**Background**

An electronics brand sells beginners' drones through its own web shop. Its customers want a foldable mini camera quadcopter that fits a jacket pocket or a handbag and films holidays. Parcels are thrown about, and most returns are for broken propellers, loose arms or short flights. The maker is an injection moulder with a hand assembly line for small electronics.

**Goals**

- Hover for 15 minutes on one charge, drawing 26 W from a 3.7 V nominal supply.
- Lift at least 1.5 times its own weight at that voltage.
- Film in 1080p, with live video on the owner's phone. The view must turn in flight from straight ahead to straight down within 3 s.
- Hold its position by itself, outdoors and over a floor indoors.
- Sense obstacles ahead, behind and on both sides.
- Let the owner change the battery and the obstacle sensor without tools, and a propeller blade with one hand tool.

**Constraints**

- 100,000 a year.
- Flying mass at most 200 g, battery included.
- Folded, with everything fitted: at most 150 x 110 x 80 mm.
- The arms must stay open at full throttle and stay folded in the hand.
- Charge from any 5 V USB-C supply, in at most 5 hours.
- Fly in dry air from 0 to 40 °C.
- Survive a 1 m drop onto any face in its retail box.
- A person at the craft must be able to stop all motors even if its software has hung.
- Moulds should open straight; each side slide needs a reason. Assembly is by hand with screwdrivers and soldering irons.

**Design reasoning**

**Fifteen minutes to an empty cell**

Hovering at 26 W for a quarter of an hour takes 6.5 Wh, or 1,760 mAh at 3.7 V. I choose an 1,800 mAh pouch cell of 36 g, and the craft comes to 178 g.

Rotor diameter settles the power. At 120 mm I estimate 4.2 mN·m at 8,400 rpm for each rotor. A motor of 5,000 rpm/V gives 1.9 mN·m per ampere, so it takes about 2.6 A at 2.14 V, or 5.5 W. Four motors take 22 W; electronics and supply losses bring the total to 26 W. Ideal hover power rises as the diameter falls, so 100 mm rotors would need about 30 W and empty the cell after 13 minutes. Rotors of 140 mm would need arms some 17 mm longer to keep 10 mm between the discs, and fold to about 147 mm of the 150 allowed.

At full throttle the sagging cell still allows about 11,100 rpm. Thrust follows speed squared: (11,100/8,400)² = 1.75 times the weight, at 7.4 mN·m and 4.2 A a motor. The motors are bought 1503 outrunners with their own ball bearings, driving the blades directly.

**Four arms that fold past each other**

The rotor centres lie 160 mm apart in front, 156 mm behind and 130 mm fore and aft. The front arm is 68 mm long and the rear one 65.5 mm, so folded arms must overlap along a body this short. In one plane each folded arm would run into the other's hinge, only 53.5 mm away, and moving one pair of hinges outward would widen the body. I put the front hinges on the deck and the rear ones 22 mm lower, in two lugs at the tail. The rear arms fold forward first, and the front arms fold back over them.

Each rotor has two free blades, laid along the arm before folding. Their pitch lets them overlap like shingles. The outermost edge then lies about 49 mm from the centre plane.

The height difference also sets the landing gear: long legs under the front motors, and two short feet under the tail.

**Holding an arm open**

The arm's eye turns on a 3.8 mm post in a pocket whose ends are the stops. Three ribs keep the eye down on its pad, with 0.2 mm of end play. A friction screw would loosen with use. A moulded spring 1 mm thick would see 6·1·1.2/18.6² = 2.1 % strain on every fold, too much for a plastic that also stays preloaded.

So a steel leaf, 0.25 x 6.2 mm on an 18.6 mm span, presses its nose behind a lobe on the eye. The lobe pushes it back 1.2 mm, which gives 6·206,000·0.25·1.2/18.6², about 1,070 MPa. C45 as usually quenched and tempered yields at about 500 MPa, so the strip must be hardened well beyond that. Its temper, and its life with the nose's tight bend, have still to be worked out. The arm lets go at about 0.06 N·m when open, eight times the motor's peak reaction, and at about 0.05 N·m when folded. One spring shape serves all four hinges, so a single multi-slide tool makes 400,000 a year.

Arms and covers are PA6-GF30, for stiffness and knocks. Each arm is a channel closed from below, so its mould opens straight and the three motor leads lie inside. They pass round the hinge sleeve and rise through the eye's top, where folding hardly changes their length.

**Blades that give way**

A blade swings on a shouldered M1.6 screw. The shoulder is 1.75 mm long and the hub floor 1.6 mm thick, which leaves 0.15 mm of play. A blade that strikes something can swing back. The blades are moulded in PA6 in two hands, and the screws are cold headed. A 1.5 mm hexagon key changes a blade. A bare screw would want fresh thread locker each time, or the blade could fly off, so the screws carry a dry nylon locking patch and each spare blade comes with a new one.

**A view from ahead to straight down**

A wide fixed lens with a cropped picture would waste the 1080p sensor, so the whole camera pod tilts. A servo beside the pod would add 11.4 mm of width; I put it inside, with its output shaft held in the right cheek. Even a 9 g pod with its centre 10 mm off the axis needs only 0.9 mN·m, against 5 rated. At 45°/s the 90° take 2 s. The pod splits through its trunnions, so neither half needs a slide. The camera cable leaves through the left trunnion, close to the axis.

**Sensing four sides without turning**

A rotating sensor needs a motor and a bearing above the roof, where knocks land. Four fixed infrared emitters flash in turn instead, and one receiver listens; a tube round it shades it from them. They sit in a turret that pushes into the roof on two hooks and a four-pole plug. It pulls off by hand and takes its damage with it.

**A battery that slides out**

The pack slides in from the tail on two rails. A tongue in its floor catches behind a sill. Lifted 2 mm to its stop, the tongue strains 3·1.6·2/(2·21.3²) = 1.1 % at the root. Handbooks allow ABS about 1.8 % once and some 60 % of that in frequent use. That leaves no margin, so the root's thickness must be settled before the tray's mould is cut. The power plug's flanges stand in a cradle of the lower shell, so the mating force bypasses the main board. The charger is in the pack, and a thermistor under the cell limits charging to 0–45 °C.

The lid is glued to the tray's rim with two-part acrylic adhesive, a seam of some 190 mm². An ultrasonic weld would need a machine on a hand line, and screws would need 3.2 mm bosses where the pouch leaves 0.4 mm free on each side.

**Shells, boards and heat**

The lower shell carries everything. Shells, pod and turret housings are ABS with walls of about 1.1 mm. The roof's windows run out to its rim, so its mould needs no slide. Only the two cheeks and the turret cap use slides, for a vertical screw hole and for the emitters' holes.

A satellite receiver lies under the roof, and a downward camera handles indoor hold. The compass sits in the tail, away from the servo and the power plug. The 1.3 W video module lies on an aluminium spreader over vents in the belly. The power button toggles a chip that opens the master switch for all drives without any software. It stands in the roof behind the turret, on a switch with a tall plunger: at the tail, a finger would have to reach between rear rotor discs 36 mm apart.

**Building and opening it**

Arms, camera, belly, pack and turret are built as units. Camera, light band, rear arms and belly go onto the lower shell first, then the front arms and the main board. The twelve motor leads are soldered, the button is set on its switch, the roof is screwed on from below, and blades, pack and turret come last. Two roof screws are reached through the empty battery bay.

**Against the brief**

- Mass: met, 178 g of 200 g.
- Folded size: met, about 130 x 98 x 73 mm of 150 x 110 x 80 mm.
- 15 minutes at 26 W: missed. 6.66 Wh gives 15.4 minutes to an empty cell, with no reserve for landing. The flight controller therefore starts to land the craft at 10 % charge, after 13.8 minutes of hover, with 1.5 minutes left to come down. A 2,200 mAh cell would add some 8 g and push hover beyond 26 W. Will the buyer accept about 27.5 W for the larger cell, with a bigger pack and 4.4 h of charging before the taper?
- Thrust: 1.75 by calculation; to be tested.
- Tilt: 2 s by calculation; to be tested with the cables' drag.
- 1080p and phone video: met by the bought modules.
- Position hold and four-side sensing: provided for; to be tested.
- Arms open and folded: to be tested; eight times the motor reaction by calculation. End play lets a motor move almost 2 mm up or down.
- Owner's changes: met. Battery and turret need no tool, and a blade needs one key and the new screw that comes with it. The locking patch's hold in flight is to be tested.
- Charging: 3.6 h at 0.5 A plus the tapering end; to be tested against 5 h. For any USB-C supply to switch on, the socket needs a 5.1 kΩ resistor on each CC pin; these aren't in the model yet.
- 0 to 40 °C: missed at lasting full throttle in the heat; the rest is to be tested. I estimate that the battery's protection chip reaches its 85 °C limit after some 20 s of full throttle in 40 °C air. The battery board needs a switch of lower resistance on more copper, sized so that lasting full throttle can't cut the power in flight. The switch's loss at 17.5 A and the closed pack's cooling have still to be worked out.
- 1 m drop: to be tested. The folded detent holds only 0.7 N at the motor, so the craft needs a moulded pulp tray that holds the folded arms; it has still to be drawn.
- Hand stop: to be tested, in hover too, where the craft gives way under the finger. The button's circuit needs no software. It is pressed from above, 31 mm from the nearest rotor disc and some 18 mm higher. But the front discs, 56 mm away, stand above the button, so a safe way in for the hand must be worked out. The handset's stop still comes first while the software runs.
- Moulds: met, with slides in three pieces.
- Volume: not shown; mould cycles and assembly time for 100,000 a year must be added up.
- Hand assembly: met. The battery's lid is glued by hand like the camera's face, and a clip holds it while the glue sets. The seam is to be tested in the 1 m drop.

I also accept that changing a whole arm means opening the roof, for a rear arm the belly too, and unsoldering three leads.

Still missing from the model that follows:
- holding up release: cooler battery switch, the leaf's temper, the USB-C resistors, the pulp tray and a safe way in to the power button;
- holding up release and the battery tray's mould: the latch's root;
- holding up release and the moulds of lower shell, belly and pack: the larger cell, if the buyer accepts it.

design.py (build123d, millimetres) builds the pieces and their assembly, and ends with product, the parts list, where each made piece names the folder of its shop programs. Its other words: bodies: what moves as one, the first standing still; joins: how the copies of a body hold; joints: a tree, each at 0 in the pose drawn; after: joints that move first; holds_by: the pair that keeps a setting, or hand, or load; lifted: off the floor for this move; stops: copies that meet at the end of a range; followers: pushed along until they touch; cables: drawn only; order: each copy with the way it comes from, and how far; show: about six seconds of the product at work; comes_out: pulls right out; in_place: wound, tied or threaded where it sits; limbs: a latch, tab or flap that bends as part of its piece; yearly: how many are made in a year; spec: the ratings, loads, sizes and flows of such a product; drives: what moves each axis; tools: tool points with their payload; balances: it walks, flies, swims or balances. Part 1 of 3:

FILE: design.py
"""Mini: a folding camera quadcopter. The nose points to -y; right and left are +x and -x."""
import functools
import math
from collections import namedtuple

from build123d import *

# ---------------------------------------------------------------- mouldings and screws
WALL = 1.1
RIB = 1.0
DRAFT = 0.8
SEAM = 0.1                          # gap between mouldings that lie side by side
PLAY = 0.3                          # running clearance on a moulded diameter
Tapping = namedtuple("Tapping", "d head head_h pilot clear boss")
SHELL_SCREW = Tapping(1.7, 3.2, 1.4, 1.35, 1.9, 3.8)
SMALL_SCREW = Tapping(1.4, 2.7, 1.15, 1.1, 1.6, 3.2)
ARM_PILOT = 1.2                     # for a small screw in glass-filled nylon
SINK_D, SINK_H = 3.8, 1.5           # recess for a shell screw's head

# ---------------------------------------------------------------- body; an outline is (x, y, corner radius) along its right half
CURVE = None                        # in place of a radius: a point on a smooth curve
BELLY_Z, KEEL_Z, DECK_Z = 5.0, 7.4, 28.3
DECK_TOP = DECK_Z + WALL
WAIST, TAIL = 19.0, 50.0
SHOULDER = [(28.7, -36, CURVE), (29.5, -23, CURVE), (29.7, -13.5, 3.5)]
NOSE = [(0, -70, CURVE), (11.5, -68.3, CURVE), (18, -64.6, CURVE), (23.4, -57.6, CURVE), (26.7, -48.3, CURVE)] + SHOULDER
CHIN = [(0, -66, CURVE), (11, -64.6, CURVE), (17.2, -61.4, CURVE), (22.5, -55.2, CURVE), (25.9, -47.2, CURVE)] + SHOULDER     # the band leans back to this
PLAN, DECK_PLAN = (front + [(WAIST, -7.5, 3), (WAIST, TAIL, 5)] for front in (NOSE, CHIN))
ROOF_Z, WAIST_LEAN, TAIL_LEAN = 46.0, 1.0, 4.5          # how far the walls have leant in at ROOF_Z
# along the roof: y, height, and how far the flanks sink to bevel the tail
SPINE = [(-72, 37.0, 0), (-63, 39.4, 0), (-55, 40.9, 0), (-42, 42.4, 0), (-20, 43.8, 0), (0, 44.3, 0.3), (14, 44.3, 1.2), (30, 43.4, 2.1), (42, 41.8, 2.4), (52, 39.6, 2.5)]
CREASE, CROWN, FLANK, RIM_R = 16.0, 1.0, [(22, 2.9), (33, 5.2)], 0.6      # FLANK: x and depth under the spine
BAND_END, BAND_TOP_FRONT, BAND_TOP_END, BAND_R = -38.0, 36.2, 37.0, 1.6
BAND_PINS, BAND_PIN_D = [(-18.6, -54.3), (18.6, -54.3)], 1.6
HEEL = (25.9, -38.2, 12)             # x, y and slant of the rib that closes the corner behind each round end of the band
SKIRT_FROM, SKIRT_TO, SKIRT_Z = -50.0, -26.0, 26.9
CHEST, CHEST_RAKE = [(13, -36.6, 2), (WAIST, -34.5, 0.8)], 4.2
KEEL_TAPER, BAY_HALF, BAY_FRONT = 0.22, 17.4, -29.3
LUG = [(WAIST - 1, 20.4, 0), (22.8, 23.6, 2), (28.7, 30.5, 12), (30.7, 38.5, 9), (28.4, 44.5, 8), (22, TAIL + 0.2, 7)]
LUG_TOP, LUG_BLEND = 20.5, 2.5
GUARD_T, GUARD_DRAFT, LEAD_DUCT, LEAD_DUCT_FROM = 1.5, 0.51, 1.0, 23.0   # the wall between each lug and the battery, and the duct behind it
DUCT_WALL_X = 19.3                  # the outer face of that duct's wall
SHELL_BOSSES = [(s * x, y) for x, y in ((21.3, -42.5), (11.6, 43)) for s in (-1, 1)]
SUNK_TOP = DECK_Z + SINK_H + WALL
BELLY_BOSSES = [(-14.2, -26.5), (14.2, -26.5)]
HOOD = (23.6, 13.6, 30.4)           # room in the deck for the tilting pod: width, length, ceiling
BELLY_BEVEL, BELLY_T, SILL_LEAD = 1.3, 1.2, 0.7
BELLY_FLOOR = BELLY_Z + BELLY_T
RAIL_X, RAIL_END, FEET = 13.5, 39.5, [(-16.5, 44), (16.5, 44)]
VENTS = [(x, y) for x in (-7.5, -4.5, -1.5, 1.5, 4.5, 7.5) for y in (-25.6, -15.5, -7.5, 0.5, 24.5, 32.8)]
FOLD_STOP, OPEN_STOP = (18.7, -11.2), (26.4, -26.2)     # inner front corners of the front arms' stop pillars
BUTTRESS, LINTEL = 2.0, 2.2
DOWN_CAMERA_Y, DOWN_CAMERA_FRAME = 14.0, 5.3
COMPASS, COMPASS_Y, WIFI_AT = (8.0, 6.0, 0.8), 44.6, (9.5, 38.1)        # in the tail, far from the servo and the battery's plug
SPREADER, SPREADER_Y, THERMAL_PAD = (25.0, 50.0, 0.6), 3.6, (18.0, 20.0, 0.5)       # they carry the video module's heat to the belly and its vents

# ---------------------------------------------------------------- arms: x runs from the hinge to the motor, and the arm folds toward +y
Arm = namedtuple("Arm", "hinge length open fold side back neck step root_h tip_h bevels cant exit")     # cant: how far the motor leans outward; exit: where its leads leave the eye
PAD_D, PAD_H = 9.0, 0.55            # the pad that an eye turns on
FRONT = Arm((24.5, -18.5, DECK_TOP + PAD_H), 68.0, -35, 118, -3.5, 4.5, -1.3, 9.2, 7.7, 7.5, (2.2, 0.6), 5, 195)
REAR = Arm((24.5, 35.0, KEEL_Z + PAD_H), 65.5, 35, 117, -4.0, 4.2, -2.0, 11.5, 9.2, 7.4, (0.6, 2.2), 0, 175)
EYE_R, EYE_H, EYE_LEAD, POST_D, SLEEVE_D = 5.0, 5.8, 0.5, 3.8, 5.9
END_PLAY, EYE_RIBS = 0.2, (15, 70, 125)     # three ribs brace each post and stand over its eye, clear of the leads
# Detent: a leaf spring's nose drops in behind either flank of a greased lobe on the eye. It draws the arm home over the last 5 degrees,
# and lets go at about 0.06 N m when open (0.9 N at the motor) and 0.05 N m when folded
LOBE_R, LOBE_CORNER, LOBE = 5.85, 0.4, (96, 112, 208.5, 213)    # LOBE: where it starts to rise, is up, starts to fall and is down
LEAF_T, LEAF_H, LEAF_SPAN, LEAF_BEND, LEAF_FLANK, LEAF_HOOK = 0.25, 6.2, 18.6, 0.55, 60, 1.1
LEAF_FACE, LEAF_NOSE, LEAF_ROOM, LEAF_RIB = 6.15, 4.65, 1.25, 1.6       # face and free nose from the hinge; room to bend; the ribs that it hooks on
LEAF_BACK = LEAF_FACE + LEAF_T
POST_SPLIT = 32.6                   # where the two halves of a front post meet
CUP_R, CUP_DROP, CUP_BLEND, SEAT_Z = 10.0, 1.6, 9.0, 4.3
ARM_WALL, NECK_R = 1.05, 2.0
LEAD_GROOVE = (SLEEVE_D / 2 + EYE_R - ARM_WALL) / 2     # radius at which the leads pass round the sleeve
LEG_OUT, LEG_LEAN, LEG_TOP, LEG_TIP = 7.3, 13.5, (4.0, 8.6), (2.0, 3.2)
CUP_NOTCH = (3.0, 1.2)              # in the rim of a rear cup: width, height

# ---------------------------------------------------------------- motors and blades
BELL_D, BELL_Z, BELL_H, BELL_TOP = 20.0, 1.8, 7.0, 1.7  # z from the motor's seat
BLADE_SEAT, BLADE_SEAT_Z, PIVOT_LENGTH = (3.6, 8.9, 1.9), 9.4, 2.2      # BLADE_SEAT: from, to, half width; it reaches out, to keep the blade from drooping
STATOR_D, STATOR_Z, STATOR_H, TEETH, POLES = 15.0, 3.0, 3.0, 9, 12
SHAFT_D, BEARING_D, BEARING_H, TUBE_D, TUBE_H = 2.0, 5.0, 2.0, 6.0, 6.4
FOOT_D, FOOT_H, FOOT_CIRCLE = 14.0, 1.9, 9.6
M16, M16_PITCH, M16_BLANK, KEY_AF, KEY_DEPTH = 1.6, 0.35, 1.37, 1.5, 0.9    # M1.6 thread; 1.5 mm hexagon key
PIVOT_R, HUB_D, HUB_H, HUB_FLOOR, RELIEF = 5.5, 6.8, 3.0, 1.6, 0.4
SHOULDER_D, SHOULDER_H, PIVOT_HEAD_D, PIVOT_HEAD_H = 2.3, 1.75, 3.8, 1.1
# along the blade: x, leading edge, trailing edge, height of the chord at y = 0, pitch angle, thickness
# It ends well short of the tail and rises over the lug
BLADE = [(2.4, 2.1, -2.1, 1.5, 0, 2.2), (6, 2.9, -3.0, 1.6, 10, 1.6), (11, 5.0, -6.0, 1.9, 17, 1.1), (20, 6.8, -9.2, 2.3, 16, 0.95),
         (31, 6.5, -8.4, 2.6, 13, 0.9), (41.5, 5.0, -6.2, 3.0, 10, 0.85), (49, 3.2, -4.8, 3.3, 8.5, 0.8), (54.5, -0.2, -4.0, 3.5, 7.5, 0.75)]
BLADE_EDGE, CAMBER, STOW_OUT = 0.66, 0.04, 9
BLADE_SWING = (-133.8, 136.9)       # until it meets the other blade's hub

# ---------------------------------------------------------------- camera pod: y from its tilt axis, width, height, corner radius
TILT_AT = (0, -49.0, 17.5)
POD_FRONT = [(0, 23.6, 20.4, 7.0), (-3.5, 23.4, 19.4, 6.9), (-7, 23.0, 16.9, 6.6), (-9.4, 22.4, 14.2, 6.2)]
POD_REAR = [(0, 23.6, 20.4, 7.0), (4.5, 23.4, 18.4, 5.9), (8.5, 23.2, 13.8, 4.0), (11.7, 22.9, 9.0, 2.0)]
HUB_RING_D, HUB_RING_X, TRUNNION_D, TRUNNION_BORE, TRUNNION_X = 14.6, 12.8, 7.4, 5.4, 14.4
POD_SCREWS, POD_SPIGOT, POD_TONGUE_X = [(4.6, 5.8), (4.6, -5.8)], (3.1, 0.6), -4.0      # two spigots and two tongues line the halves up
CAMERA, CAMERA_Y = (8.5, 3.9), -7.2                     # the front camera's body: side, depth; and its seat
FACE, LENS_X, LENS_D, SPOT_X = (21.4, 12.8, 6.0), -3.0, 6.0, 7.6
CHEEK_R, CHEEK_IN, CHEEK_OUT, STEM = 8.4, 13.0, 18.0, (-6.0, 7.0)
CHEEK_SCREW, CHEEK_HOLE, DUCT = (15.1, 4.0), 4.8, (-3.4, 1.4)           # from the tilt axis
SERVO, SERVO_X, SPLINE_D, SPLINE_FLAT = (11.4, 13.5, 6.2), 9.9, 2.9, 2.2

# ---------------------------------------------------------------- turret: half width, front, rear, z
SEAT_TOP = 43.1
PLINTH = [(10.3, -12.4, 14.6, SEAT_TOP), (9.6, -11.6, 13.7, 49.7)]
TIER = [(8.6, -10.0, 9.4, 49.7), (8.2, -9.3, 8.8, 55.6)]
NECK = [(6.9, -7.6, 7.6, 55.6), (6.8, -7.5, 7.5, 57.1)]
HEAD_HALF, HEAD_FRONT, HEAD_REAR, HEAD_Z, HEAD_TOP, HEAD_R = 9.1, -8.5, 12.8, 57.1, 69.0, 2.8
HEAD_SEAM, EYE_Z, SIDE_EYE_Y, EYE_D = HEAD_Z + HEAD_R, 62.8, 4.5, 2.8
STUB_Y, STUB_D, STUB_TOP = -0.8, 4.0, 72.6
TURRET_SCREWS, TURRET_BOARD_Z = [(-3.7, -3.9), (3.7, -3.9)], 60.2
TURRET_PEGS, TURRET_DOWELS, DOWEL_D = [(-4.5, 0.3), (4.5, 0.3)], [(-5, 8.8), (5, 8.8)], 1.4     # from base to floor; from floor through board to cap
STUB_SLEEVE = 5.0                   # bore of the tube that shades the receiver from the emitters
HEADER_Y, HOOK_Y, HOOK_W, HOOK_T, BARB, LEDGE_Z = 4.0, -2.2, 6.0, 0.95, 0.5, 37.0

# ---------------------------------------------------------------- battery
PACK_HALF, PACK_FRONT, PACK_REAR, PACK_Z, PACK_TOP = 15.5, -24.3, 56.5, 12.8, 28.0
PACK_WALL, PACK_CORNERS, PACK_LEAD, PACK_PLAY, HEADROOM = 1.0, (1.8, 5.0), 0.8, PLAY / 2, 0.15
CELL, CELL_Y, CELL_Z = (28.0, 60.0, 10.0), -8.3, 16.0   # size 102860, with 0.8 to spare in width, 1.3 in length, and 1.0 over it to swell
LATCH_HALF, LATCH_ROOT, LATCH_TIP, LATCH_T, LATCH_BARB, LATCH_LIFT = 7.2, 33.0, 54.3, (1.6, 1.2), 1.0, 2.0      # LATCH_T: at root and tip; it frees at about 5 N
LATCH_BEND = round(math.degrees(math.asin(LATCH_LIFT / (LATCH_TIP - LATCH_ROOT))), 1)
OVERTRAVEL = 0.6                    # between barb and sill, when the pack is on its stops
GRIP_RIBS = (51.2, 53.3)            # under the latch and on the lid, for thumb and finger
PACK_BOARD, PACK_BOARD_AT = (28.0, 14.0, 1.0), (0, -16.0, 21.8)
POWER_HALF, POWER_H, POWER_PITCH, POWER_GAP, TAB_X = 5.5, 3.8, 5.0, 0.4, 3.6
POWER_DEPTH, POWER_FLANGE = 2.7, (7.0, 1.2)             # the plug's flanges slide into a cradle in the lower shell: half width, thickness
POWER_BACK = PACK_FRONT - POWER_GAP - POWER_DEPTH
PACK_SCREW, USB = (-11.0, -16.0), (7.3, 9.0, 3.3)       # USB-C receptacle: depth, width, height
CHARGE_LAMPS, PACK_VENTS = [(-8.4, -21.4), (-11.6, -21.4)], (-6, -3, 0, 3, 6, 9)
THERMISTOR, THERMISTOR_AT, THERMISTOR_PADS = (3.6, 6.0, 0.5), (-6, 18), [(-12.4, -10.6), (-12.4, -12.4)]      # it lies under the middle of the cell, far from the charger

# ---------------------------------------------------------------- boards
MAIN_PLAN = [(15.4, -27.8, 1), (15.4, -21, 1), (15, -18.5, 1), (15, 38.5, 1.5)]
MAIN_T, MAIN_Z = 1.0, 32.8
MAIN_TOP = MAIN_Z + MAIN_T
MAIN_SCREWS = [(s * 12, y) for y in (-6.5, 35.3) for s in (-1, 1)]
MOTOR_PAD_X, FRONT_PADS, REAR_PADS = 13.4, (-18, -14.5, -11), (30, 26.5, 23)
COMB_Y, COMB_Z, COMB_W = -25.5, 37.3, 0.7       # a front arm's three leads are pressed into a notch in the wall behind its spring, which grips their insulation
RISER, TIE_Z, RISER_TOP = (16.4, 37.4), 31.5, 38.9      # a rear arm's three leads climb through the deck, tied to a post
LEAD_D, LEAD_PITCH, TIE_POST, TIE_W, TIE_T = 0.8, 0.9, (1.2, 1.35, 3.15), 1.8, 0.6     # TIE_POST: width, from, to
SOCKETS = {"servo": (3, -11.9), "video": (4, -4.5), "satellite": (6, 4.4), "light": (2, 12.3)}  # JST SH, 1 mm pitch: poles, x
SOCKET_Y, SOCKET_L, SOCKET_H = -27.0, 4.3, 2.9
SWITCH_Y, SWITCH_BODY, SWITCH_TIP, PLUNGER_D = 26.0, (6.0, 6.0, 3.5), 9.5, 3.5        # behind the turret; its tall plunger reaches up into the button
BAROMETER_AT, ANTENNA_AT = (-9.5, 4), (9, 10)
LIGHT_BOARD, LIGHT_Y = (24.0, 6.0, 0.8), -58.2
LIGHT_Z = DECK_TOP + LIGHT_BOARD[1] / 2
TURRET_BOARD, TURRET_BOARD_Y = (15.2, 18.6, 0.8), 1.9
EMITTERS = [(0, -6, -90), (5.9, SIDE_EYE_Y, 0), (0, 9.6, 90), (-5.9, SIDE_EYE_Y, 180)]    # x, y and the way each one looks
HEADER_PITCH, HEADER_SOCKET_H, HEADER_PIN, LIGHT_PADS, LIGHT_PAD_Y = 2.0, 4.5, 0.6, (6.4, 9.2), 1.6
BUTTON_HALF, BUTTON_SEAT, BUTTON_TRAVEL, SWITCH_TRAVEL = 3.3, 40.8, 0.5, 0.3          # BUTTON_SEAT: the lower end of the roof's collar, which stops the button's flange
SATELLITE_Y, VIDEO_Y, TAPE = -46.5, -8.0, (12.0, 11.0, 1.0)
LOW = (Align.CENTER, Align.CENTER, Align.MIN)
SUB, CUT_TO = Mode.SUBTRACT, Mode.INTERSECT


# ================================================================ sketches and features that the pieces share
def lean(height, angle=DRAFT):
    return abs(height) * math.tan(math.radians(angle))


def both_sides(half):
    return half + [(-x, y, r) for x, y, r in reversed(half) if x]


def rectangle(x0, x1, y0, y1, r=0):
    (x0, x1), (y0, y1) = sorted((x0, x1)), sorted((y0, y1))
    return [(x0, y0, r), (x1, y0, r), (x1, y1, r), (x0, y1, r)]


def centred(size, r=1.0):
    return rectangle(-size[0] / 2, size[0] / 2, -size[1] / 2, size[1] / 2, r)


def inset(points, d):
    """An anticlockwise outline, moved inward by d."""
    moved = []
    for k, (x, y, r) in enumerate(points):
        p = Vector(x, y)
        a, b = (p - Vector(*points[k - 1][:2])).normalized(), (Vector(*points[(k + 1) % len(points)][:2]) - p).normalized()
        p += Vector(-a.Y - b.Y, a.X + b.X) * (d / (1 + a.dot(b)))
        moved.append((p.X, p.Y, r and max(r - math.copysign(1, a.cross(b).Z) * d, 0.25)))
    return moved


def sketch(points, z=0.0, plane=Plane.XY):
    """The face inside an outline of lines, rounded corners and smooth curves."""
    first = next(k for k, p in enumerate(points) if p[2] is not CURVE)
    points = points[first:] + points[:first]
    spots, runs, curve = [Vector(x, y, z) for x, y, _ in points], [], []
    for k, (p, (_, _, r)) in enumerate(zip(spots, points)):
        after = (k + 1) % len(points)
        a, b = (p - spots[k - 1]).normalized(), (spots[after] - p).normalized()
        if r is CURVE:
            curve.append((p, a))
            if points[after][2] is not CURVE:
                runs.append((curve[0][0], Edge.make_spline([q for q, _ in curve], [curve[0][1], b]), p))
                curve = []
        elif r:
            reach = r * math.tan(math.acos(a.dot(b)) / 2)
            runs.append((p - a * reach, Edge.make_tangent_arc(p - a * reach, a, p + b * reach), p + b * reach))
        else:
            runs.append((p, None, p))
    edges = []
    for (_, edge, end), (start, _, _) in zip(runs, runs[1:] + runs[:1]):
        edges += [edge] * (edge is not None) + [Edge.make_line(end, start)]
    return plane.location * Face(Wire(edges))


def slab(points, z0, z1, mode=Mode.ADD, plane=Plane.XY):
    extrude(sketch(points, z0, plane), z1 - z0, dir=plane.z_dir, mode=mode)


def block(x0, x1, y0, y1, z0, z1, mode=Mode.ADD, r=0):
    slab(rectangle(x0, x1, y0, y1, r), z0, z1, mode)


def tapered(lower, z0, upper, z1, mode=Mode.ADD, plane=Plane.XY):
    loft([sketch(lower, z0, plane), sketch(upper, z1, plane)], ruled=True, mode=mode)


def drafted(points, z0, z1, mode=Mode.ADD, plane=Plane.XY, angle=DRAFT):
    """A wall or pocket that has this outline at z0 and narrows toward z1."""
    tapered(points, z0, inset(points, lean(z1 - z0, angle)), z1, mode, plane)


def pins(spots, d, z0, z1, mode=Mode.ADD, plane=Plane.XY, angle=0.0):
    """Bosses or holes of diameter d at z0; with an angle they widen toward z1."""
    radii = [d / 2, d / 2 + math.copysign(lean(z1 - z0, angle), angle)][::1 if z1 > z0 else -1]
    with Locations(*[plane.location * Pos(x, y, min(z0, z1)) for x, y in spots]):
        if angle:
            Cone(*radii, abs(z1 - z0), align=LOW, mode=mode)
        else:
            Cylinder(d / 2, abs(z1 - z0), align=LOW, mode=mode)


def pilots(spots, screw, z0, z1):
    """Deep holes for thread-forming screws, drafted from their mouth at z0."""
    pins(spots, screw.pilot + lean(z1 - z0, 0.6), z0, z1, SUB, angle=-0.6)


def lead_in(spots, d, z, way, mode=SUB, size=0.3, plane=Plane.XY):
    """A chamfer at the mouth z of a hole that runs on in the direction way."""
    pins(spots, d + 2 * size, z, z + way * (size + 0.1), mode, plane, angle=-45)


def turned(profile, axis=Axis.Z, mode=Mode.ADD):
    """Revolves (radius, height) about z, or (x, radius) about x."""
    revolve(sketch([(a, b, 0) for a, b in profile], plane=Plane.XZ), axis, mode=mode)


def dome(place, d, height):
    """A lens that stands on the plane of place, with a small flat on top."""
    arc = Edge.make_tangent_arc((0.2, 0, height), (1, 0, 0), (d / 2, 0, 0))
    section = Face(Wire([arc, *Wire.make_polygon([(d / 2, 0, 0), (0, 0, 0), (0, 0, height), (0.2, 0, height)], close=False).edges()]))
    revolve(place * section, Axis.Z.located(place))


def mirrored(spots):
    return [(s * x, y) for x, y in spots for s in (-1, 1)]


def polar(radius, angle):
    return radius * math.cos(math.radians(angle)), radius * math.sin(math.radians(angle))


ALONG_Y = Plane((0, 0, 0), x_dir=(1, 0, 0), z_dir=(0, -1, 0))      # sketches in x and z, heights toward the nose
ORIGIN = [(0, 0)]


# ================================================================ body
def upper_plan():
    return inset(both_sides(NOSE + [(WAIST - WAIST_LEAN, PLAN[-2][1], 3), (WAIST - WAIST_LEAN, TAIL - TAIL_LEAN, 9)]), lean(ROOF_Z - DECK_TOP))


def roof_section(y, z, bevel):
    """A crowned middle between two creases, and a hollow flank on each side."""
    flank = [(CREASE - 0.7 * bevel, CROWN), *[(x, drop + bevel) for x, drop in FLANK], (FLANK[-1][0], 25)]
    right, left = ([(s * x, y, z - drop) for x, drop in flank] for s in (1, -1))
    arcs = [Edge.make_three_point_arc(*points) for points in (left[2::-1], (left[0], (0, y, z), right[0]), right[:3])]
    return Face(Wire([*arcs, *Wire.make_polygon([right[2], right[3], left[3], left[2]], close=False).edges()]))


@functools.cache
def canopy(depth=0.0):
    """The outer body of the top shell, or what lies that deep under its skin."""
    with BuildPart() as part:
        tapered(inset(both_sides(PLAN), depth), DECK_TOP, inset(upper_plan(), depth), ROOF_Z)
        loft([roof_section(y, z - depth * 1.04, bevel) for y, z, bevel in SPINE], mode=CUT_TO)
    return part.part


def band_window(gap=0.0, heel=0):
    """The light band, seen from the side; heel: the radius of its lower corner."""
    return [(-72, DECK_TOP, 0), (BAND_END - gap + 0.2, DECK_TOP, heel), (BAND_END - gap, BAND_TOP_END - gap, BAND_R), (-72, BAND_TOP_FRONT - gap, 0)]


def arm_place(arm, side):
    x, y, z = arm.hinge
    return Pos(side * x, y, z) * Rot(0, 0, arm.open if side > 0 else 180 - arm.open)


def arm_hand(arm, side):
    """1 if the arm folds anticlockwise, seen from above."""
    return side if arm is FRONT else -side


def arm_pocket(arm, side, mode=SUB):
    """The slot that the arm's neck sweeps; its two ends are the stops."""
    hand, reach = arm_hand(arm, side), 17
    swung = lambda u, v, angle: (Rot(0, 0, angle) * Pos(u, v)).position
    fan = [swung(0, arm.neck, 0), swung(reach, arm.neck, 0), swung(reach + 4, 0, arm.fold / 2), swung(reach, arm.back, arm.fold), swung(0, arm.back, arm.fold)]
    fan = [(arm_place(arm, side) * Pos(p.X, hand * p.Y)).position for p in fan][::hand]
    x, y, z = arm.hinge
    drafted([(p.X, p.Y, 0) for p in fan], z - CUP_DROP, z + EYE_H + PLAY, mode)
    pins([(side * x, y)], 2 * LOBE_R + 2 * PLAY, z + EYE_H + PLAY, z - CUP_DROP, mode, angle=DRAFT)


def eye_ribs(arm, side, top, reach=LOBE_R + 1):
    """They keep the eye down on its pad"""
    for angle in EYE_RIBS:
        plane = Plane(arm_place(arm, side) * Rot(0, 0, arm_hand(arm, side) * angle))
        drafted(rectangle(0, reach, -0.7, 0.7), top - arm.hinge[2], EYE_H + END_PLAY, plane=plane, angle=0.6)


def leaf_seats(arm):
    return [arm.hinge[1] + s * LEAF_SPAN / 2 for s in (-1, 1)]


def leaf_ribs(arm, side, z0, z1):
    """The detent spring bears on their ends, and hooks round them"""
    x = arm.hinge[0] - LEAF_BACK
    for y in leaf_seats(arm):
        drafted(rectangle(side * (x - LEAF_ROOM - 1), side * x, y - LEAF_RIB / 2, y + LEAF_RIB / 2, LEAF_BEND), z0, z1, angle=0.55)


def tier_plan(row, gap=0.0, r=1.6):
    return inset(rectangle(-row[0], row[0], row[1], row[2], r), -gap)


def button_plan(gap=0.0):
    return inset(rectangle(-BUTTON_HALF, BUTTON_HALF, SWITCH_Y - BUTTON_HALF, SWITCH_Y + BUTTON_HALF, 1.2), -gap)


def make_top_shell():
    hinges = mirrored([FRONT.hinge[:2]])
    with BuildPart() as frames:         # a lintel over each hinge, and two pillars that back the stops and lean on the deck
        slab(rectangle(-35, 35, OPEN_STOP[1], PLAN[-2][1]), FRONT.hinge[2] + EYE_H, ROOF_Z)
        drafted(inset(both_sides(PLAN), LINTEL), DECK_TOP, ROOF_Z, SUB)
        block(-FOLD_STOP[0] - 1, FOLD_STOP[0] + 1, -TAIL, TAIL, DECK_TOP, ROOF_Z, SUB)
        for side in (-1, 1):
            for (x, y), width, length in ((FOLD_STOP, 2.7, 3.6), (OPEN_STOP, 3.0, 4.0)):
                foot = rectangle(side * x, side * (x + width), y, y + length)
                tapered(foot, DECK_TOP, inset(foot, -lean(ROOF_Z - DECK_TOP)), ROOF_Z)
        add(canopy(WALL / 2), mode=CUT_TO)
    with BuildPart() as inside:         # bosses, keepers over the detent springs, and the turret's seat and ledges
        pins(SHELL_BOSSES, SHELL_SCREW.boss, SUNK_TOP, ROOF_Z, angle=DRAFT)
        pins(hinges, POST_D - 0.1, POST_SPLIT, ROOF_Z, angle=0.6)
        slab(tier_plan(PLINTH[0], SEAM + WALL), SEAT_TOP - WALL, ROOF_Z)
        drafted(button_plan(0.25 + WALL), ROOF_Z, BUTTON_SEAT, angle=0.6)       # a collar that guides the power button
        for side in (-1, 1):
            drafted(rectangle(side * (PLINTH[0][0] + SEAM), side * (PLINTH[0][0] + SEAM + WALL + 0.1), HOOK_Y - HOOK_W / 2 - 1, HOOK_Y + HOOK_W / 2 + 1), SEAT_TOP - WALL, LEDGE_Z, angle=0.6)
            eye_ribs(FRONT, side, ROOF_Z)
            for y in leaf_seats(FRONT):
                drafted(rectangle(side * (FOLD_STOP[0] - 1.4), side * (FOLD_STOP[0] + 0.6), y - 0.65, y + 0.65), ROOF_Z, DECK_TOP + LEAF_H + END_PLAY, angle=0.6)
        add(canopy(WALL / 2), mode=CUT_TO)
    with BuildPart() as part:
        add(canopy())
        walls = [f for f in part.faces() if abs(f.normal_at().Z) < 0.5]
        fillet([e for f in walls for e in f.edges() if e.bounding_box().min.Z > DECK_TOP + 1], RIM_R)
        add(canopy(WALL), mode=SUB)
        add(frames.part)
        slab(band_window(), -35, 35, SUB, Plane.YZ)
        for side in (-1, 1):
            arm_pocket(FRONT, side)
        add(inside.part)
        pilots(SHELL_BOSSES, SHELL_SCREW, SUNK_TOP, SUNK_TOP + 5.6)
        pilots(hinges, SHELL_SCREW, POST_SPLIT, POST_SPLIT + 6.3)
        lead_in(SHELL_BOSSES, SHELL_SCREW.pilot, SUNK_TOP, 1, size=0.2)
        slab(tier_plan(PLINTH[0], SEAM), SEAT_TOP, ROOF_Z, SUB)
        for side in (-1, 1):            # slots for the turret's hooks and plug
            block(side * (PLINTH[0][0] - WALL - BARB - 0.2), side * (PLINTH[0][0] + SEAM), HOOK_Y - HOOK_W / 2 - 0.2, HOOK_Y + HOOK_W / 2 + 0.2, 40, ROOF_Z, SUB)
        block(-4.6, 4.6, HEADER_Y - 1.6, HEADER_Y + 1.6, 40, ROOF_Z, SUB, r=0.4)
        drafted(button_plan(0.25), BUTTON_SEAT - 0.1, ROOF_Z, SUB, angle=0.6)
    return part.part


def band_body(depth=0.0, mode=Mode.ADD):
    tapered(inset(both_sides(DECK_PLAN), depth + 0.2), DECK_TOP, inset(both_sides(PLAN), depth + 0.1), BAND_TOP_END, mode)


def make_light_band():
    with BuildPart() as part:
        band_body()
        band_body(WALL + 0.2, SUB)
        slab(band_window(SEAM, BAND_R), -35, 35, CUT_TO, Plane.YZ)
        with Locations(*[Pos(x, y, DECK_TOP) * Rot(0, 0, math.copysign(40, -x)) * Pos(math.copysign(0.3, x), 0) for x, y in BAND_PINS]):
            Box(4.6, 4.2, WALL, align=LOW)      # ears
        pins(BAND_PINS, BAND_PIN_D + 0.15, DECK_TOP, DECK_TOP + WALL, SUB)
    return part.part


def hull_plan(low):
    """The lower body under the deck (low = 0) or at the keel (low = 1)."""
    return both_sides([(x - low * KEEL_TAPER, y + low * CHEST_RAKE, r) for x, y, r in CHEST] + [(WAIST - low * KEEL_TAPER, TAIL - 7, 0)])


def chest_room(mode=SUB, depth=WALL + 0.1):
    """Behind the raked chest; it is open through the deck, for the cables."""
    levels = [inset(both_sides([(x - low * KEEL_TAPER, y + low * CHEST_RAKE, 0) for x, y, _ in CHEST] + [(WAIST - low * KEEL_TAPER, BAY_FRONT + depth + 0.6 - low * 0.4, 0)]), depth) for low in (1, -0.1)]
    tapered(levels[0], KEEL_Z, levels[1], DECK_Z + 0.1 * (DECK_Z - KEEL_Z), mode)


def tail_body(depth=0.0, mode=Mode.ADD):
    """The two lugs that carry the rear arms."""
    drafted(inset(both_sides(LUG), depth), KEEL_Z, LUG_TOP - depth, mode)


def tail_wall(depth=0.0, mode=Mode.ADD):
    top = both_sides([(WAIST - 0.3, LUG[0][1] + 1.1, 0), (DUCT_WALL_X, LEAD_DUCT_FROM, 0), (DUCT_WALL_X, *PLAN[-1][1:])])
    tapered(inset(top, depth - lean(DECK_Z - LUG_TOP + 1)), LUG_TOP - 1, inset(top, depth), DECK_Z, mode)


def bay_mouth(mode=SUB):
    """The rear of the battery's bay, between the two guard walls."""
    half = PACK_HALF + PACK_PLAY
    drafted(rectangle(-half, half, LUG[0][1] - 1, TAIL + 4), DECK_Z, KEEL_Z, mode, angle=-GUARD_DRAFT)


def lug_rooms():
    """The hollow of each lug, and the duct that rises from it behind the guard wall."""
    guard = PACK_HALF + PACK_PLAY + GUARD_T
    with BuildPart(mode=Mode.PRIVATE) as rooms:
        tail_body(WALL + 0.1)
        drafted(rectangle(-guard - LEAD_DUCT, guard + LEAD_DUCT, LEAD_DUCT_FROM, leaf_seats(REAR)[1]), DECK_Z, LUG_TOP - 2, angle=-0.55)
        drafted(rectangle(-guard, guard, 0, TAIL + 4), DECK_Z, KEEL_Z, SUB, angle=GUARD_DRAFT)
    return rooms.part


def lead_port(side, mode=SUB):
    """Where a rear arm's leads come through the deck."""
    x, y = RISER
    block(side * (x - 0.2), side * (PACK_HALF + PACK_PLAY + GUARD_T + LEAD_DUCT), y - 2, y + TIE_POST[1], DECK_Z, DECK_TOP, mode)


def lug_blend(side):
    """The round between a lug's top and the side of the body."""
    x, z, r = DUCT_WALL_X + SEAM, LUG_TOP, LUG_BLEND
    with BuildPart(mode=Mode.PRIVATE) as blend:
        slab([(side * (x - 0.6), z - 0.5, 0), (side * (x + r + 0.1), z - 0.5, 0), (side * (x + r + 0.1), z, 0), (side * x, z, r), (side * (x - 0.15), z + r + 0.4, 0), (side * (x - 0.6), z + r + 0.4, 0)],
             5 - TAIL, -LUG[0][1], plane=ALONG_Y)
        drafted(inset(both_sides(LUG), 1), z - 1, z + r + 1, CUT_TO)
    add(blend.part)


def plug_cradle(side):
    """A slot for the power plug's flange; its rear face stops the battery, and a web braces it against the chest."""
    (half, thick), low = POWER_FLANGE, PACK_BOARD_AT[2]
    plan = rectangle(side * (POWER_HALF + PLAY), side * (half + 1.3), BAY_FRONT, PACK_FRONT)
    slab(plan, DECK_Z, DECK_TOP)
    drafted(plan, DECK_Z, low, angle=0.6)
    slot = rectangle(0, side * (half + SEAM), POWER_BACK - SEAM, POWER_BACK + thick + SEAM)
    drafted(slot, DECK_TOP - 0.5, low, SUB, angle=-0.55)
    drafted(slot, DECK_TOP - 0.5, DECK_TOP, SUB, angle=-30)


def hood(gap, z1, mode=Mode.ADD):
    slab(rectangle(-HOOD[0] / 2 - gap, HOOD[0] / 2 + gap, TILT_AT[1] - HOOD[1] / 2 - gap, TILT_AT[1] + HOOD[1] / 2 + gap, 0.5 + gap), DECK_Z, z1, mode)


def make_lower_shell():
    front, rear = mirrored([FRONT.hinge[:2]]), mirrored([REAR.hinge[:2]])
    with BuildPart() as skirt:
        slab(both_sides(DECK_PLAN), SKIRT_Z, DECK_Z)
        slab(inset(both_sides(DECK_PLAN), WALL), SKIRT_Z, DECK_Z, SUB)
        slab([(SKIRT_FROM, DECK_Z, 0), (SKIRT_TO, SKIRT_Z, 0), (-7.6, SKIRT_Z, 0), (-7.6, DECK_Z, 0)], -35, 35, CUT_TO, Plane.YZ)
    with BuildPart() as webs:           # they brace the power plug's cradle
        for side in (-1, 1):
            drafted(rectangle(side * (POWER_HALF + PLAY - 0.2), side * (POWER_FLANGE[0] + 0.3), CHEST[0][1] - 1, BAY_FRONT + 2), KEEL_Z, DECK_TOP, angle=0.55)
        chest_room(CUT_TO, WALL / 2)
    with BuildPart() as keepers:
        for side in (-1, 1):
            eye_ribs(REAR, side, LUG_TOP - WALL / 2, 2 * EYE_R)
        tail_body(WALL / 2, CUT_TO)
    with BuildPart() as part:
        tail_body()
        fillet(part.faces().sort_by(Axis.Z)[-1].edges(), 0.8)
        tail_wall()
        tapered(hull_plan(1), KEEL_Z, hull_plan(0), DECK_Z)
        slab(both_sides(DECK_PLAN), DECK_Z, DECK_TOP)
        add(skirt.part)
        for side in (-1, 1):
            lug_blend(side)
        # battery bay, hinge pockets and the seats of the rear detent springs
        drafted(rectangle(-BAY_HALF - KEEL_TAPER, BAY_HALF + KEEL_TAPER, BAY_FRONT, LUG[0][1]), KEEL_Z, DECK_Z, SUB, angle=0.6)
        add(lug_rooms(), mode=SUB)
        bay_mouth()
        block(-POWER_HALF - PLAY, POWER_HALF + PLAY, BAY_FRONT - 1, PACK_FRONT + 4.6, DECK_Z, DECK_TOP, SUB, r=0.5)
        for side in (-1, 1):
            arm_pocket(REAR, side)
            lead_port(side)
            plug_cradle(side)
            for y in (-14, 8):          # ribs that guide the battery, and take up its headroom
                drafted(rectangle(side * (PACK_HALF + PACK_PLAY), side * (BAY_HALF + 0.8), y - 0.7, y + 0.7), DECK_Z, PACK_Z + 2, angle=0.6)
            block(side * (RAIL_X - 5), side * (RAIL_X - 4), PACK_FRONT + 4, TAIL - 2, PACK_TOP + HEADROOM, DECK_Z)
            leaf_ribs(REAR, side, KEEL_Z + LEAF_H + END_PLAY, KEEL_Z)
            for y in leaf_seats(REAR):
                drafted(rectangle(side * (PACK_HALF + 0.8), side * (WAIST - 0.4), y - LEAF_RIB / 2, y + LEAF_RIB / 2), KEEL_Z + LEAF_H + END_PLAY, DECK_Z, angle=-0.55)
        chest_room()
        add(webs.part)
        add(keepers.part)
        pins(rear, POST_D - 0.1, KEEL_Z, LUG_TOP - WALL / 2, angle=0.6)
        pins(BELLY_BOSSES, SHELL_SCREW.boss + 0.3, KEEL_Z, DECK_Z, angle=0.6)
        for x, y in BELLY_BOSSES:
            drafted(rectangle(x, math.copysign(BAY_HALF + 0.8, x), y - 0.7, y + 0.7), DECK_Z, KEEL_Z + 0.5, angle=0.6)
        pilots(rear + BELLY_BOSSES, SHELL_SCREW, KEEL_Z, KEEL_Z + 5.9)
        pins(BELLY_BOSSES, 1.9, KEEL_Z + 7.2, DECK_TOP, SUB, angle=0.6)
        lead_in(rear + BELLY_BOSSES, SHELL_SCREW.pilot, KEEL_Z, 1, size=0.2)
        # on the deck
        pins(front, POST_D - 0.1, POST_SPLIT, DECK_TOP, angle=DRAFT)
        pins(front, PAD_D, DECK_TOP, FRONT.hinge[2])
        pins(SHELL_BOSSES, SINK_D + 2 * RIB, DECK_TOP, SUNK_TOP)
        pins(SHELL_BOSSES, SINK_D, DECK_Z, DECK_Z + SINK_H, SUB)
        pins(front + SHELL_BOSSES, SHELL_SCREW.clear, DECK_Z, POST_SPLIT, SUB)
        pins(MAIN_SCREWS, SMALL_SCREW.boss + 0.4, MAIN_Z, DECK_TOP, angle=DRAFT)
        pilots(MAIN_SCREWS, SMALL_SCREW, MAIN_Z, DECK_Z)
        lead_in(MAIN_SCREWS, SMALL_SCREW.pilot, MAIN_Z, -1, size=0.2)
        pins(BAND_PINS, BAND_PIN_D, DECK_TOP, DECK_TOP + 2.4)
        hood(WALL, HOOD[2] + WALL)
        hood(0, HOOD[2], SUB)
        pins(mirrored([(CHEEK_SCREW[0], TILT_AT[1] + CHEEK_SCREW[1])]), SMALL_SCREW.clear, DECK_Z, DECK_TOP, SUB)
        for side in (-1, 1):
            block(side * 14, side * (CHEEK_OUT - 0.9), TILT_AT[1] + STEM[0] + 0.9, TILT_AT[1] + DUCT[1], DECK_Z, DECK_TOP, SUB)
            post = rectangle(side * RISER[0] - TIE_POST[0] / 2, side * RISER[0] + TIE_POST[0] / 2, RISER[1] + TIE_POST[1], RISER[1] + TIE_POST[2])
            tapered(inset(post, -lean(TIE_Z - TIE_W / 2 - DECK_TOP, 0.6)), DECK_TOP, inset(post, lean(TIE_W + 0.4, 0.6)), TIE_Z + TIE_W / 2 + 0.4)
            # the seat of a front detent spring: two ribs on a wall, which rises to the notch for the motor's leads
            x, (fore, aft), comb_top = FRONT.hinge[0] - LEAF_BACK - LEAF_ROOM, leaf_seats(FRONT), COMB_Z + 2 * LEAD_PITCH + 0.6
            drafted(rectangle(side * (x - WALL - 0.2), side * x, fore - LEAF_RIB / 2, aft + LEAF_RIB / 2), DECK_TOP, comb_top, angle=0.55)
            drafted(rectangle(side * (x - 2), side * (x + 1), COMB_Y + 2.6, aft + 2), comb_top, DECK_TOP + LEAF_H, SUB)
            notch = rectangle(side * (x - 2), side * (x + 1), COMB_Y - COMB_W / 2, COMB_Y + COMB_W / 2)
            drafted(notch, COMB_Z - LEAD_D / 2, comb_top, SUB, angle=-0.6)
            drafted(notch, comb_top - 0.35, comb_top, SUB, angle=-40)
            leaf_ribs(FRONT, side, DECK_TOP, DECK_TOP + LEAF_H)
            with Locations(Pos(side * HEEL[0], HEEL[1], DECK_TOP) * Rot(0, 0, -side * HEEL[2])):
                Box(WALL, 2.5 * BAND_R, BAND_R + 0.2, align=LOW)
            (u, v), top = OPEN_STOP, DECK_TOP + BUTTRESS
            block(side * (u - BUTTRESS), side * u, v - BUTTRESS, v + 1.4, DECK_TOP, top)
            block(side * u, side * (u + 1.6), v - BUTTRESS, v, DECK_TOP, top)
            block(side * (WAIST - WALL - 1.4), side * (WAIST - WALL - 0.2), -2, 20, DECK_TOP, DECK_TOP + 1.2)
            block(side * (LIGHT_BOARD[0] / 2 - 1.2), side * (LIGHT_BOARD[0] / 2 + 1.25), LIGHT_Y - LIGHT_BOARD[2] - 1.2, LIGHT_Y + 1.2, DECK_TOP, DECK_TOP + 2.9)
        block(-LIGHT_BOARD[0] / 2 - 0.1, LIGHT_BOARD[0] / 2 + 0.1, LIGHT_Y - LIGHT_BOARD[2] - 0.05, LIGHT_Y + 0.05, DECK_TOP, DECK_TOP + 3, SUB)
    return part.part


def belly_plan():
    chest = [(x - KEEL_TAPER, y + CHEST_RAKE, r and 2.8) for x, y, r in CHEST]
    return both_sides(chest + [(WAIST - KEEL_TAPER, LUG[0][1] + 0.5, 0)] + [(x, y, max(r, 2.8)) for x, y, r in LUG[1:]])


def belly_dish(depth=0.0, mode=Mode.ADD):
    tapered(inset(belly_plan(), depth + BELLY_BEVEL * (1 - depth / (KEEL_Z - BELLY_Z))), BELLY_Z + depth, inset(belly_plan(), depth), KEEL_Z, mode)


def floor_pocket(half_x, half_y, y, height):
    """A frame on the belly's floor that a module is glued into."""
    block(-half_x - WALL, half_x + WALL, y - half_y - WALL, y + half_y + WALL, BELLY_FLOOR, BELLY_FLOOR + height)
    block(-half_x, half_x, y - half_y, y + half_y, BELLY_FLOOR, BELLY_FLOOR + height, SUB)


def make_belly_cover():
    hinges, rail_top, end = mirrored([REAR.hinge[:2]]), PACK_Z - 0.05, LUG[-1][1]
    guard, keepers = PACK_HALF + PACK_PLAY + 0.1, (leaf_seats(REAR)[0] + 1.5, RAIL_END - 0.6)
    with BuildPart() as ribs:
        pins(hinges, PAD_D, BELLY_Z, KEEL_Z)
        pins(BELLY_BOSSES, SINK_D + 2 * RIB, BELLY_Z, KEEL_Z)
        for side in (-1, 1):
            block(side * (RAIL_X - 0.6), side * (RAIL_X + 0.6), PACK_FRONT + 1, RAIL_END, BELLY_Z, KEEL_Z)
            block(side * (BAY_HALF - RIB), side * WAIST, -20, 10, BELLY_Z, KEEL_Z)
            for y in keepers:           # the detent spring stands on them, and they back the guard wall's foot
                block(side * RAIL_X, side * (WAIST - 0.1), y - 0.6, y + 0.6, BELLY_Z, KEEL_Z)
        belly_dish(WALL / 2, CUT_TO)
    with BuildPart() as sill:           # the battery's latch catches behind it
        drafted(rectangle(-guard + 0.1, guard - 0.1, end - BELLY_T, end), KEEL_Z, rail_top, angle=0.55)
        chamfer(sill.faces().sort_by(Axis.Z)[-1].edges().sort_by(Axis.Y)[-1], SILL_LEAD, SILL_LEAD - 0.2, reference=sill.faces().sort_by(Axis.Y)[-1])
    with BuildPart() as part:
        belly_dish()
        belly_dish(BELLY_T, SUB)
        add(ribs.part)
        add(sill.part)
        pins(hinges, PAD_D, KEEL_Z, REAR.hinge[2])      # pads for the eyes, and sockets for the posts' ends
        pins(hinges, POST_D, KEEL_Z, REAR.hinge[2], SUB, angle=10)
        for side in (-1, 1):
            drafted(rectangle(side * (RAIL_X - 0.6), side * (RAIL_X + 0.6), PACK_FRONT + 1, RAIL_END), KEEL_Z, rail_top)
            block(side * (BAY_HALF - RIB), side * (BAY_HALF + 0.1), -20, 10, KEEL_Z, KEEL_Z + 1.4)
            for y in keepers:
                slab([(side * RAIL_X, KEEL_Z, 0), (side * guard, KEEL_Z, 0), (side * guard, KEEL_Z + 1, 0), (side * (guard - 0.4), KEEL_Z + 1.6, 0), (side * RAIL_X, KEEL_Z + 1.6, 0)], -y - 0.5, -y + 0.5, plane=ALONG_Y)
            slab([(end - 4, BELLY_FLOOR, 0), (end - BELLY_T + 0.3, BELLY_FLOOR, 0), (end - BELLY_T + 0.3, PACK_Z - 1.8, 0)], side * LATCH_HALF - RIB / 2, side * LATCH_HALF + RIB / 2, plane=Plane.YZ)
        pins(FEET, 3.8, 0, BELLY_Z + 0.5, angle=6)
        pins(FEET, 1.9, WALL, KEEL_Z, SUB, angle=6)
        pins(hinges + BELLY_BOSSES, SINK_D, BELLY_Z - 1, KEEL_Z - RIB, SUB)
        pins(hinges + BELLY_BOSSES, SHELL_SCREW.clear, BELLY_Z, KEEL_Z, SUB)
        pins(SHELL_BOSSES[2:], SHELL_SCREW.head + 0.4, BELLY_Z, KEEL_Z, SUB)       # the driver reaches the top shell's screws through the empty bay
        with BuildSketch(Plane.XY.offset(BELLY_Z)):
            with Locations(*VENTS):
                SlotOverall(6.5, 1.4, rotation=90)
        extrude(amount=BELLY_T, mode=SUB)
        floor_pocket(DOWN_CAMERA_FRAME - WALL, DOWN_CAMERA_FRAME - WALL, DOWN_CAMERA_Y, 2.5)
        floor_pocket(COMPASS[0] / 2 + SEAM, COMPASS[1] / 2 + SEAM, COMPASS_Y, COMPASS[2])
        pins([(0, DOWN_CAMERA_Y)], 5.3, BELLY_FLOOR, BELLY_Z, SUB, angle=20)
    return part.part


SPREADER_WINDOW = rectangle(-DOWN_CAMERA_FRAME - 0.2, DOWN_CAMERA_FRAME + 0.2, DOWN_CAMERA_Y - SPREADER_Y - DOWN_CAMERA_FRAME - 0.2, DOWN_CAMERA_Y - SPREADER_Y + DOWN_CAMERA_FRAME + 0.2, 0.5)


def make_heat_spreader():
    with BuildPart() as part:
        slab(centred(SPREADER), 0, SPREADER[2])
        slab(SPREADER_WINDOW, 0, SPREADER[2], SUB)
    return part.part


def make_power_button():
    """A cap over the switch's plunger; its flange keeps it under the roof."""
    foot, ceiling = BUTTON_SEAT - RIB, MAIN_TOP + SWITCH_TIP + BUTTON_TRAVEL - SWITCH_TRAVEL
    with BuildPart() as part:
        drafted(button_plan(), foot, ceiling + WALL, angle=0.6)
        chamfer(part.faces().sort_by(Axis.Z)[-1].edges(), 0.3)
        slab(button_plan(1.2), foot, BUTTON_SEAT)
        drafted(inset(button_plan(), WALL), foot, ceiling, SUB, angle=0.6)
    return part.part

# ================================================================ arms
def arm_plan(arm, depth=0.0, eye=True):
    """Eye, neck, beam and motor cup seen from above, or the outline that deep inside them."""
    with BuildSketch() as plan:
        add(sketch(inset([(1, arm.neck, 0), (arm.step - 1.2, arm.neck, 0), (arm.step, arm.side, 0), (arm.length, arm.side, 0), (arm.length, arm.back, 0), (1, arm.back, 0)], depth)))
        with Locations((arm.length, 0)):
            Circle(CUP_R - depth)
        fillet([v for v in plan.vertices() if arm.length - CUP_R < v.X < arm.length - 2], CUP_BLEND + depth)
        if not depth:
            fillet([v for v in plan.vertices() if v.X > 2 and abs(v.Y - arm.neck) < 0.01], NECK_R)
        if eye:
            Circle(EYE_R - depth)
    return plan.sketch.face()


def arm_back(arm, depth=0.0):
    """The bevelled back of the beam, above the level of eye and cup, or the room that deep under it."""
    slim, rise = lean(EYE_H + CUP_DROP) + depth * 1.05, arm.root_h - EYE_H
    start, end = arm.step + 1.1 + depth * 1.2, arm.length - CUP_R - 0.6 - depth * 1.2
    low = rectangle(start, end, arm.side + slim, arm.back - slim)
    high = rectangle(start + 2 * rise - 3, end - 1.6, arm.side + slim + arm.bevels[0] - 0.2 * depth, arm.back - slim - arm.bevels[1] + 0.2 * depth)
    roof = Face(Wire.make_polygon([(x, y, (arm.root_h if x < arm.length / 2 else arm.tip_h) - depth) for x, y, _ in high]))
    loft([sketch(low, EYE_H - depth * 1.1), roof], ruled=True)


def arm_underside(arm, lift=0.0):
    """What lies under the arm, seen from the side: the beam sweeps down into the cup."""
    x = arm.length - CUP_R
    return [(-30, -20, 0), (x + 50, -20, 0), (x + 50, lift - CUP_DROP, 0), (x + 1, lift - CUP_DROP, 12), (x - 6, lift, 12), (-30, lift, 0)]


def cover_screws(arm):
    return [(arm.step + 7, arm.side + 3.05), (arm.length + 1.3, 6.8), (arm.length + 1.3, -6.8)]


def motor_screws():
    return [polar(FOOT_CIRCLE / 2, a) for a in (0, 120, 240)]


def motor_seat(arm):
    """It leans about the middle of the cup's rim."""
    return Pos(arm.length, 0, EYE_H) * Rot(0, arm.cant, 0) * Pos(0, 0, SEAT_Z - EYE_H)


def over_seat(arm, d, z, mode=SUB):
    """A round room in the cup, from a floor that lies z over the motor's seat."""
    with BuildPart(mode=Mode.PRIVATE) as room:
        pins([(arm.length, 0)], d, 0, EYE_H + 2)
        split(bisect_by=Plane(motor_seat(arm)).offset(z))
    add(room.part, mode=mode)


def cup_notch(arm, mode=SUB):
    """A front arm's leg comes through the cup's wall, and stands under it; a rear cup has a small notch there."""
    half, top = (LEG_TOP[1] / 2 + 0.3, WALL) if arm is FRONT else (CUP_NOTCH[0] / 2, CUP_NOTCH[1] - CUP_DROP)
    drafted(rectangle(arm.length + 7.2, arm.length + CUP_R + 1, -half, half), -CUP_DROP, top, mode)


def eye_slot(arm, mode=SUB):
    """The motor's leads rise through the eye's top, where folding hardly changes their way to the body"""
    with BuildSketch(mode=Mode.PRIVATE) as slot:
        SlotArc(Edge.make_circle(LEAD_GROOVE, start_angle=arm.exit - 36, end_angle=arm.exit + 17), LEAD_D + 0.3)
    extrude(Pos(0, 0, EYE_H - WALL) * slot.face(), WALL, dir=(0, 0, 1), mode=mode)


def cam_plan(z, depth):
    """The eye with its detent lobe at the height z, drawn in by depth."""
    eye, lobe, turn = EYE_R - depth, LOBE_R - depth, math.degrees(depth / EYE_R) / 2
    start, up, down, end = (angle + s * turn for angle, s in zip(LOBE, (1, 1, -1, -1)))
    with BuildSketch(mode=Mode.PRIVATE) as plan:
        with BuildLine():
            CenterArc((0, 0), eye, end, 360 + start - end)
            Line(polar(eye, start), polar(lobe, up))
            CenterArc((0, 0), lobe, up, down - up)
            Line(polar(lobe, down), polar(eye, end))
        make_face()
        fillet([v for v in plan.vertices() if math.hypot(v.X, v.Y) > EYE_R], LOBE_CORNER)
    return Pos(0, 0, z) * plan.face()


def make_arm(arm, hand):
    seat, rim, rise = motor_seat(arm), arm.length - CUP_R, lean(CUP_R, arm.cant)
    with BuildPart() as channel:        # with the motor's seat, and the bosses and ribs that carry the cover
        extrude(Pos(0, 0, -CUP_DROP) * arm_plan(arm, ARM_WALL), EYE_H + CUP_DROP - WALL, dir=(0, 0, 1), taper=DRAFT)
        arm_back(arm, WALL)
        x, y = cover_screws(arm)[0]
        drafted(rectangle(x - 1.7, x + 1.7, arm.side - 2, y + 1.65, 1.6), arm.root_h, WALL, SUB)
        over_seat(arm, 2 * CUP_R - 1, -WALL)
        for x, y in cover_screws(arm)[1:]:
            block(x - 1.7, x + 1.7, y - math.copysign(1.7, y), y + math.copysign(2.5, y), WALL, SEAT_Z, SUB, r=0.5)
            block(rim - 1, rim + 3.4, math.copysign(2.5, y), math.copysign(3.6, y), WALL, EYE_H, SUB)
    with BuildPart() as part:
        extrude(Pos(0, 0, -CUP_DROP) * arm_plan(arm, eye=False), EYE_H + CUP_DROP + rise, dir=(0, 0, 1), taper=DRAFT)
        loft([cam_plan(0, 0), cam_plan(EYE_H - EYE_LEAD, lean(EYE_H, 0.6)), cam_plan(EYE_H, EYE_LEAD)], ruled=True)       # its chamfer leads the spring's nose in
        if arm.cant:
            slab([(-10, EYE_H, 0), (rim - 2, EYE_H, 0), (rim, EYE_H + rise, 0), (rim + 3 * CUP_R, EYE_H - 2 * rise, 0), (rim + 3 * CUP_R, 12, 0), (-10, 12, 0)], -15, 15, SUB, ALONG_Y)
        arm_back(arm)
        add(channel.part, mode=SUB)
        slab(arm_underside(arm), -15, 15, SUB, ALONG_Y)
        cup_notch(arm)
        # hinge sleeve, motor seat and screw holes
        pins(ORIGIN, SLEEVE_D, 0, EYE_H - WALL, angle=0.6)
        eye_slot(arm)
        pins(ORIGIN, POST_D + PLAY - 0.1, EYE_H, 0, SUB, angle=0.6)
        lead_in(ORIGIN, POST_D + PLAY - 0.1, EYE_H, -1)
        over_seat(arm, 2 * (CUP_R - ARM_WALL - 0.15), 0)
        pins(cover_screws(arm), ARM_PILOT, WALL, SEAT_Z + 1.2, SUB)
        for spots, d in ((ORIGIN, TUBE_D - 0.8), (motor_screws(), M16 + 0.3)):
            pins([tuple((seat * Pos(x, y, -WALL / 2)).position)[:2] for x, y in spots], d, 0, EYE_H, SUB)
        block(arm.length - 8.2, arm.length - 4.7, -1.9, 1.9, 0, EYE_H, SUB, r=0.6)
        if arm is REAR:
            with BuildSketch(Plane.XY.offset(EYE_H - 1)):
                with Locations(*[(arm.length - 16 - 3 * k, -0.7) for k in range(3)]):
                    SlotOverall(4.4, 1.1, rotation=55)
            extrude(amount=5, mode=SUB)
        if hand < 0:
            mirror(about=Plane.XZ, mode=Mode.REPLACE)
    return part.part


def leg_section(arm, depth):
    f = depth / arm.hinge[2]
    x = arm.length + LEG_OUT - depth * lean(1, LEG_LEAN)
    thick, wide = (a + (b - a) * f for a, b in zip(LEG_TOP, LEG_TIP))
    return rectangle(x - thick / 2, x + thick / 2, -wide / 2, wide / 2, thick * 0.45)


def make_arm_cover(arm, hand):
    plan = arm_plan(arm, ARM_WALL + 0.15, eye=False)
    with BuildPart() as part:
        extrude(plan, WALL, dir=(0, 0, 1))
        block(-10, EYE_R + 0.4, -10, 10, 0, WALL, SUB)
        if arm is FRONT:
            tapered(leg_section(arm, arm.hinge[2]), -arm.hinge[2], leg_section(arm, -WALL), WALL)
            chamfer(part.faces().sort_by(Axis.Z)[0].edges(), 0.4)
            drafted(rectangle(arm.length - 7, arm.length + LEG_OUT - 0.8, -4.9, 4.9, 1.5), 0, -WALL, angle=25)      # it spreads the leg's load
        pins(cover_screws(arm), SMALL_SCREW.clear, 0, WALL, SUB)
        pins(cover_screws(arm), SMALL_SCREW.head, 0, 0.6, SUB, angle=-45)
        if hand < 0:
            mirror(about=Plane.XZ, mode=Mode.REPLACE)
    return part.part


def leaf_line():
    """The detent spring's middle line from hook to hook, about its hinge; it is drawn free, with its nose pressed into the eye."""
    r, x, end = LEAF_BEND + LEAF_T / 2, -LEAF_FACE - LEAF_T / 2, (LEAF_SPAN + LEAF_RIB + LEAF_T) / 2
    apex = -LEAF_NOSE - LEAF_T / 2 - r + r / math.cos(math.radians(LEAF_FLANK))
    half = [(x, (apex - x) / lean(1, LEAF_FLANK)), (x, end), (-LEAF_BACK - LEAF_HOOK, end)]
    return [(u, -v) for u, v in reversed(half)] + [(apex, 0)] + half


def make_detent_spring():
    with BuildPart() as part:
        with BuildSketch():
            with BuildLine():
                FilletPolyline(*leaf_line(), radius=LEAF_BEND + LEAF_T / 2)
            trace(line_width=LEAF_T)
        extrude(amount=LEAF_H)
    return part.part


# ================================================================ blades
def camber_point(row, t, lift=0.0):
    """A point of the section's middle line, t = 0 at the trailing edge and 1 at the leading edge."""
    x, lead, trail, z, pitch, _ = row
    y = trail + (lead - trail) * t
    return Vector(x, y, z + lean(1, pitch) * y + 4 * t * (1 - t) * CAMBER * (lead - trail) * (pitch > 0) + lift)


def blade_section(row):
    thick = row[5]
    edge = max(BLADE_EDGE, thick - 0.6)
    top, under = ([camber_point(row, t, s * h / 2) for t, h in ((0, edge), (0.5, thick), (1, edge))] for s in (1, -1))
    return Face(Wire([Edge.make_spline(top), Edge.make_line(top[2], under[2]), Edge.make_spline(under[::-1]), Edge.make_line(under[0], top[0])]))


def make_blade(hand):
    """hand = 1 lifts when it turns anticlockwise, seen from above."""
    with BuildPart() as part:
        Cylinder(HUB_D / 2, HUB_H, align=LOW)
        fillet(part.edges().sort_by(Axis.Z)[-1], 0.3)
        loft([blade_section(row) for row in BLADE])
        pins(ORIGIN, SHOULDER_D + 0.2, 0, HUB_H, SUB)
        pins(ORIGIN, PIVOT_HEAD_D + 0.5, HUB_FLOOR, HUB_H, SUB)
        if hand < 0:
            mirror(about=Plane.XZ, mode=Mode.REPLACE)
    return part.part


def make_blade_screw():
    """Its shoulder seats on the bell, and leaves the blade free to swing."""
    top = SHOULDER_H + PIVOT_HEAD_H
    with BuildPart() as part:
        turned([(0, -PIVOT_LENGTH), (M16 / 2 - 0.15, -PIVOT_LENGTH), (M16 / 2, 0.15 - PIVOT_LENGTH), (M16 / 2, -M16_PITCH), (M16_BLANK / 2, -M16_PITCH), (M16_BLANK / 2, 0), (SHOULDER_D / 2, 0),
                (SHOULDER_D / 2, SHOULDER_H), (PIVOT_HEAD_D / 2, SHOULDER_H), (PIVOT_HEAD_D / 2, top - 0.25), (PIVOT_HEAD_D / 2 - 0.25, top), (0, top)])
        with BuildSketch(Plane.XY.offset(top)):
            RegularPolygon(KEY_AF / 2, 6, major_radius=False)
        extrude(amount=-KEY_DEPTH, mode=SUB)
    return part.part
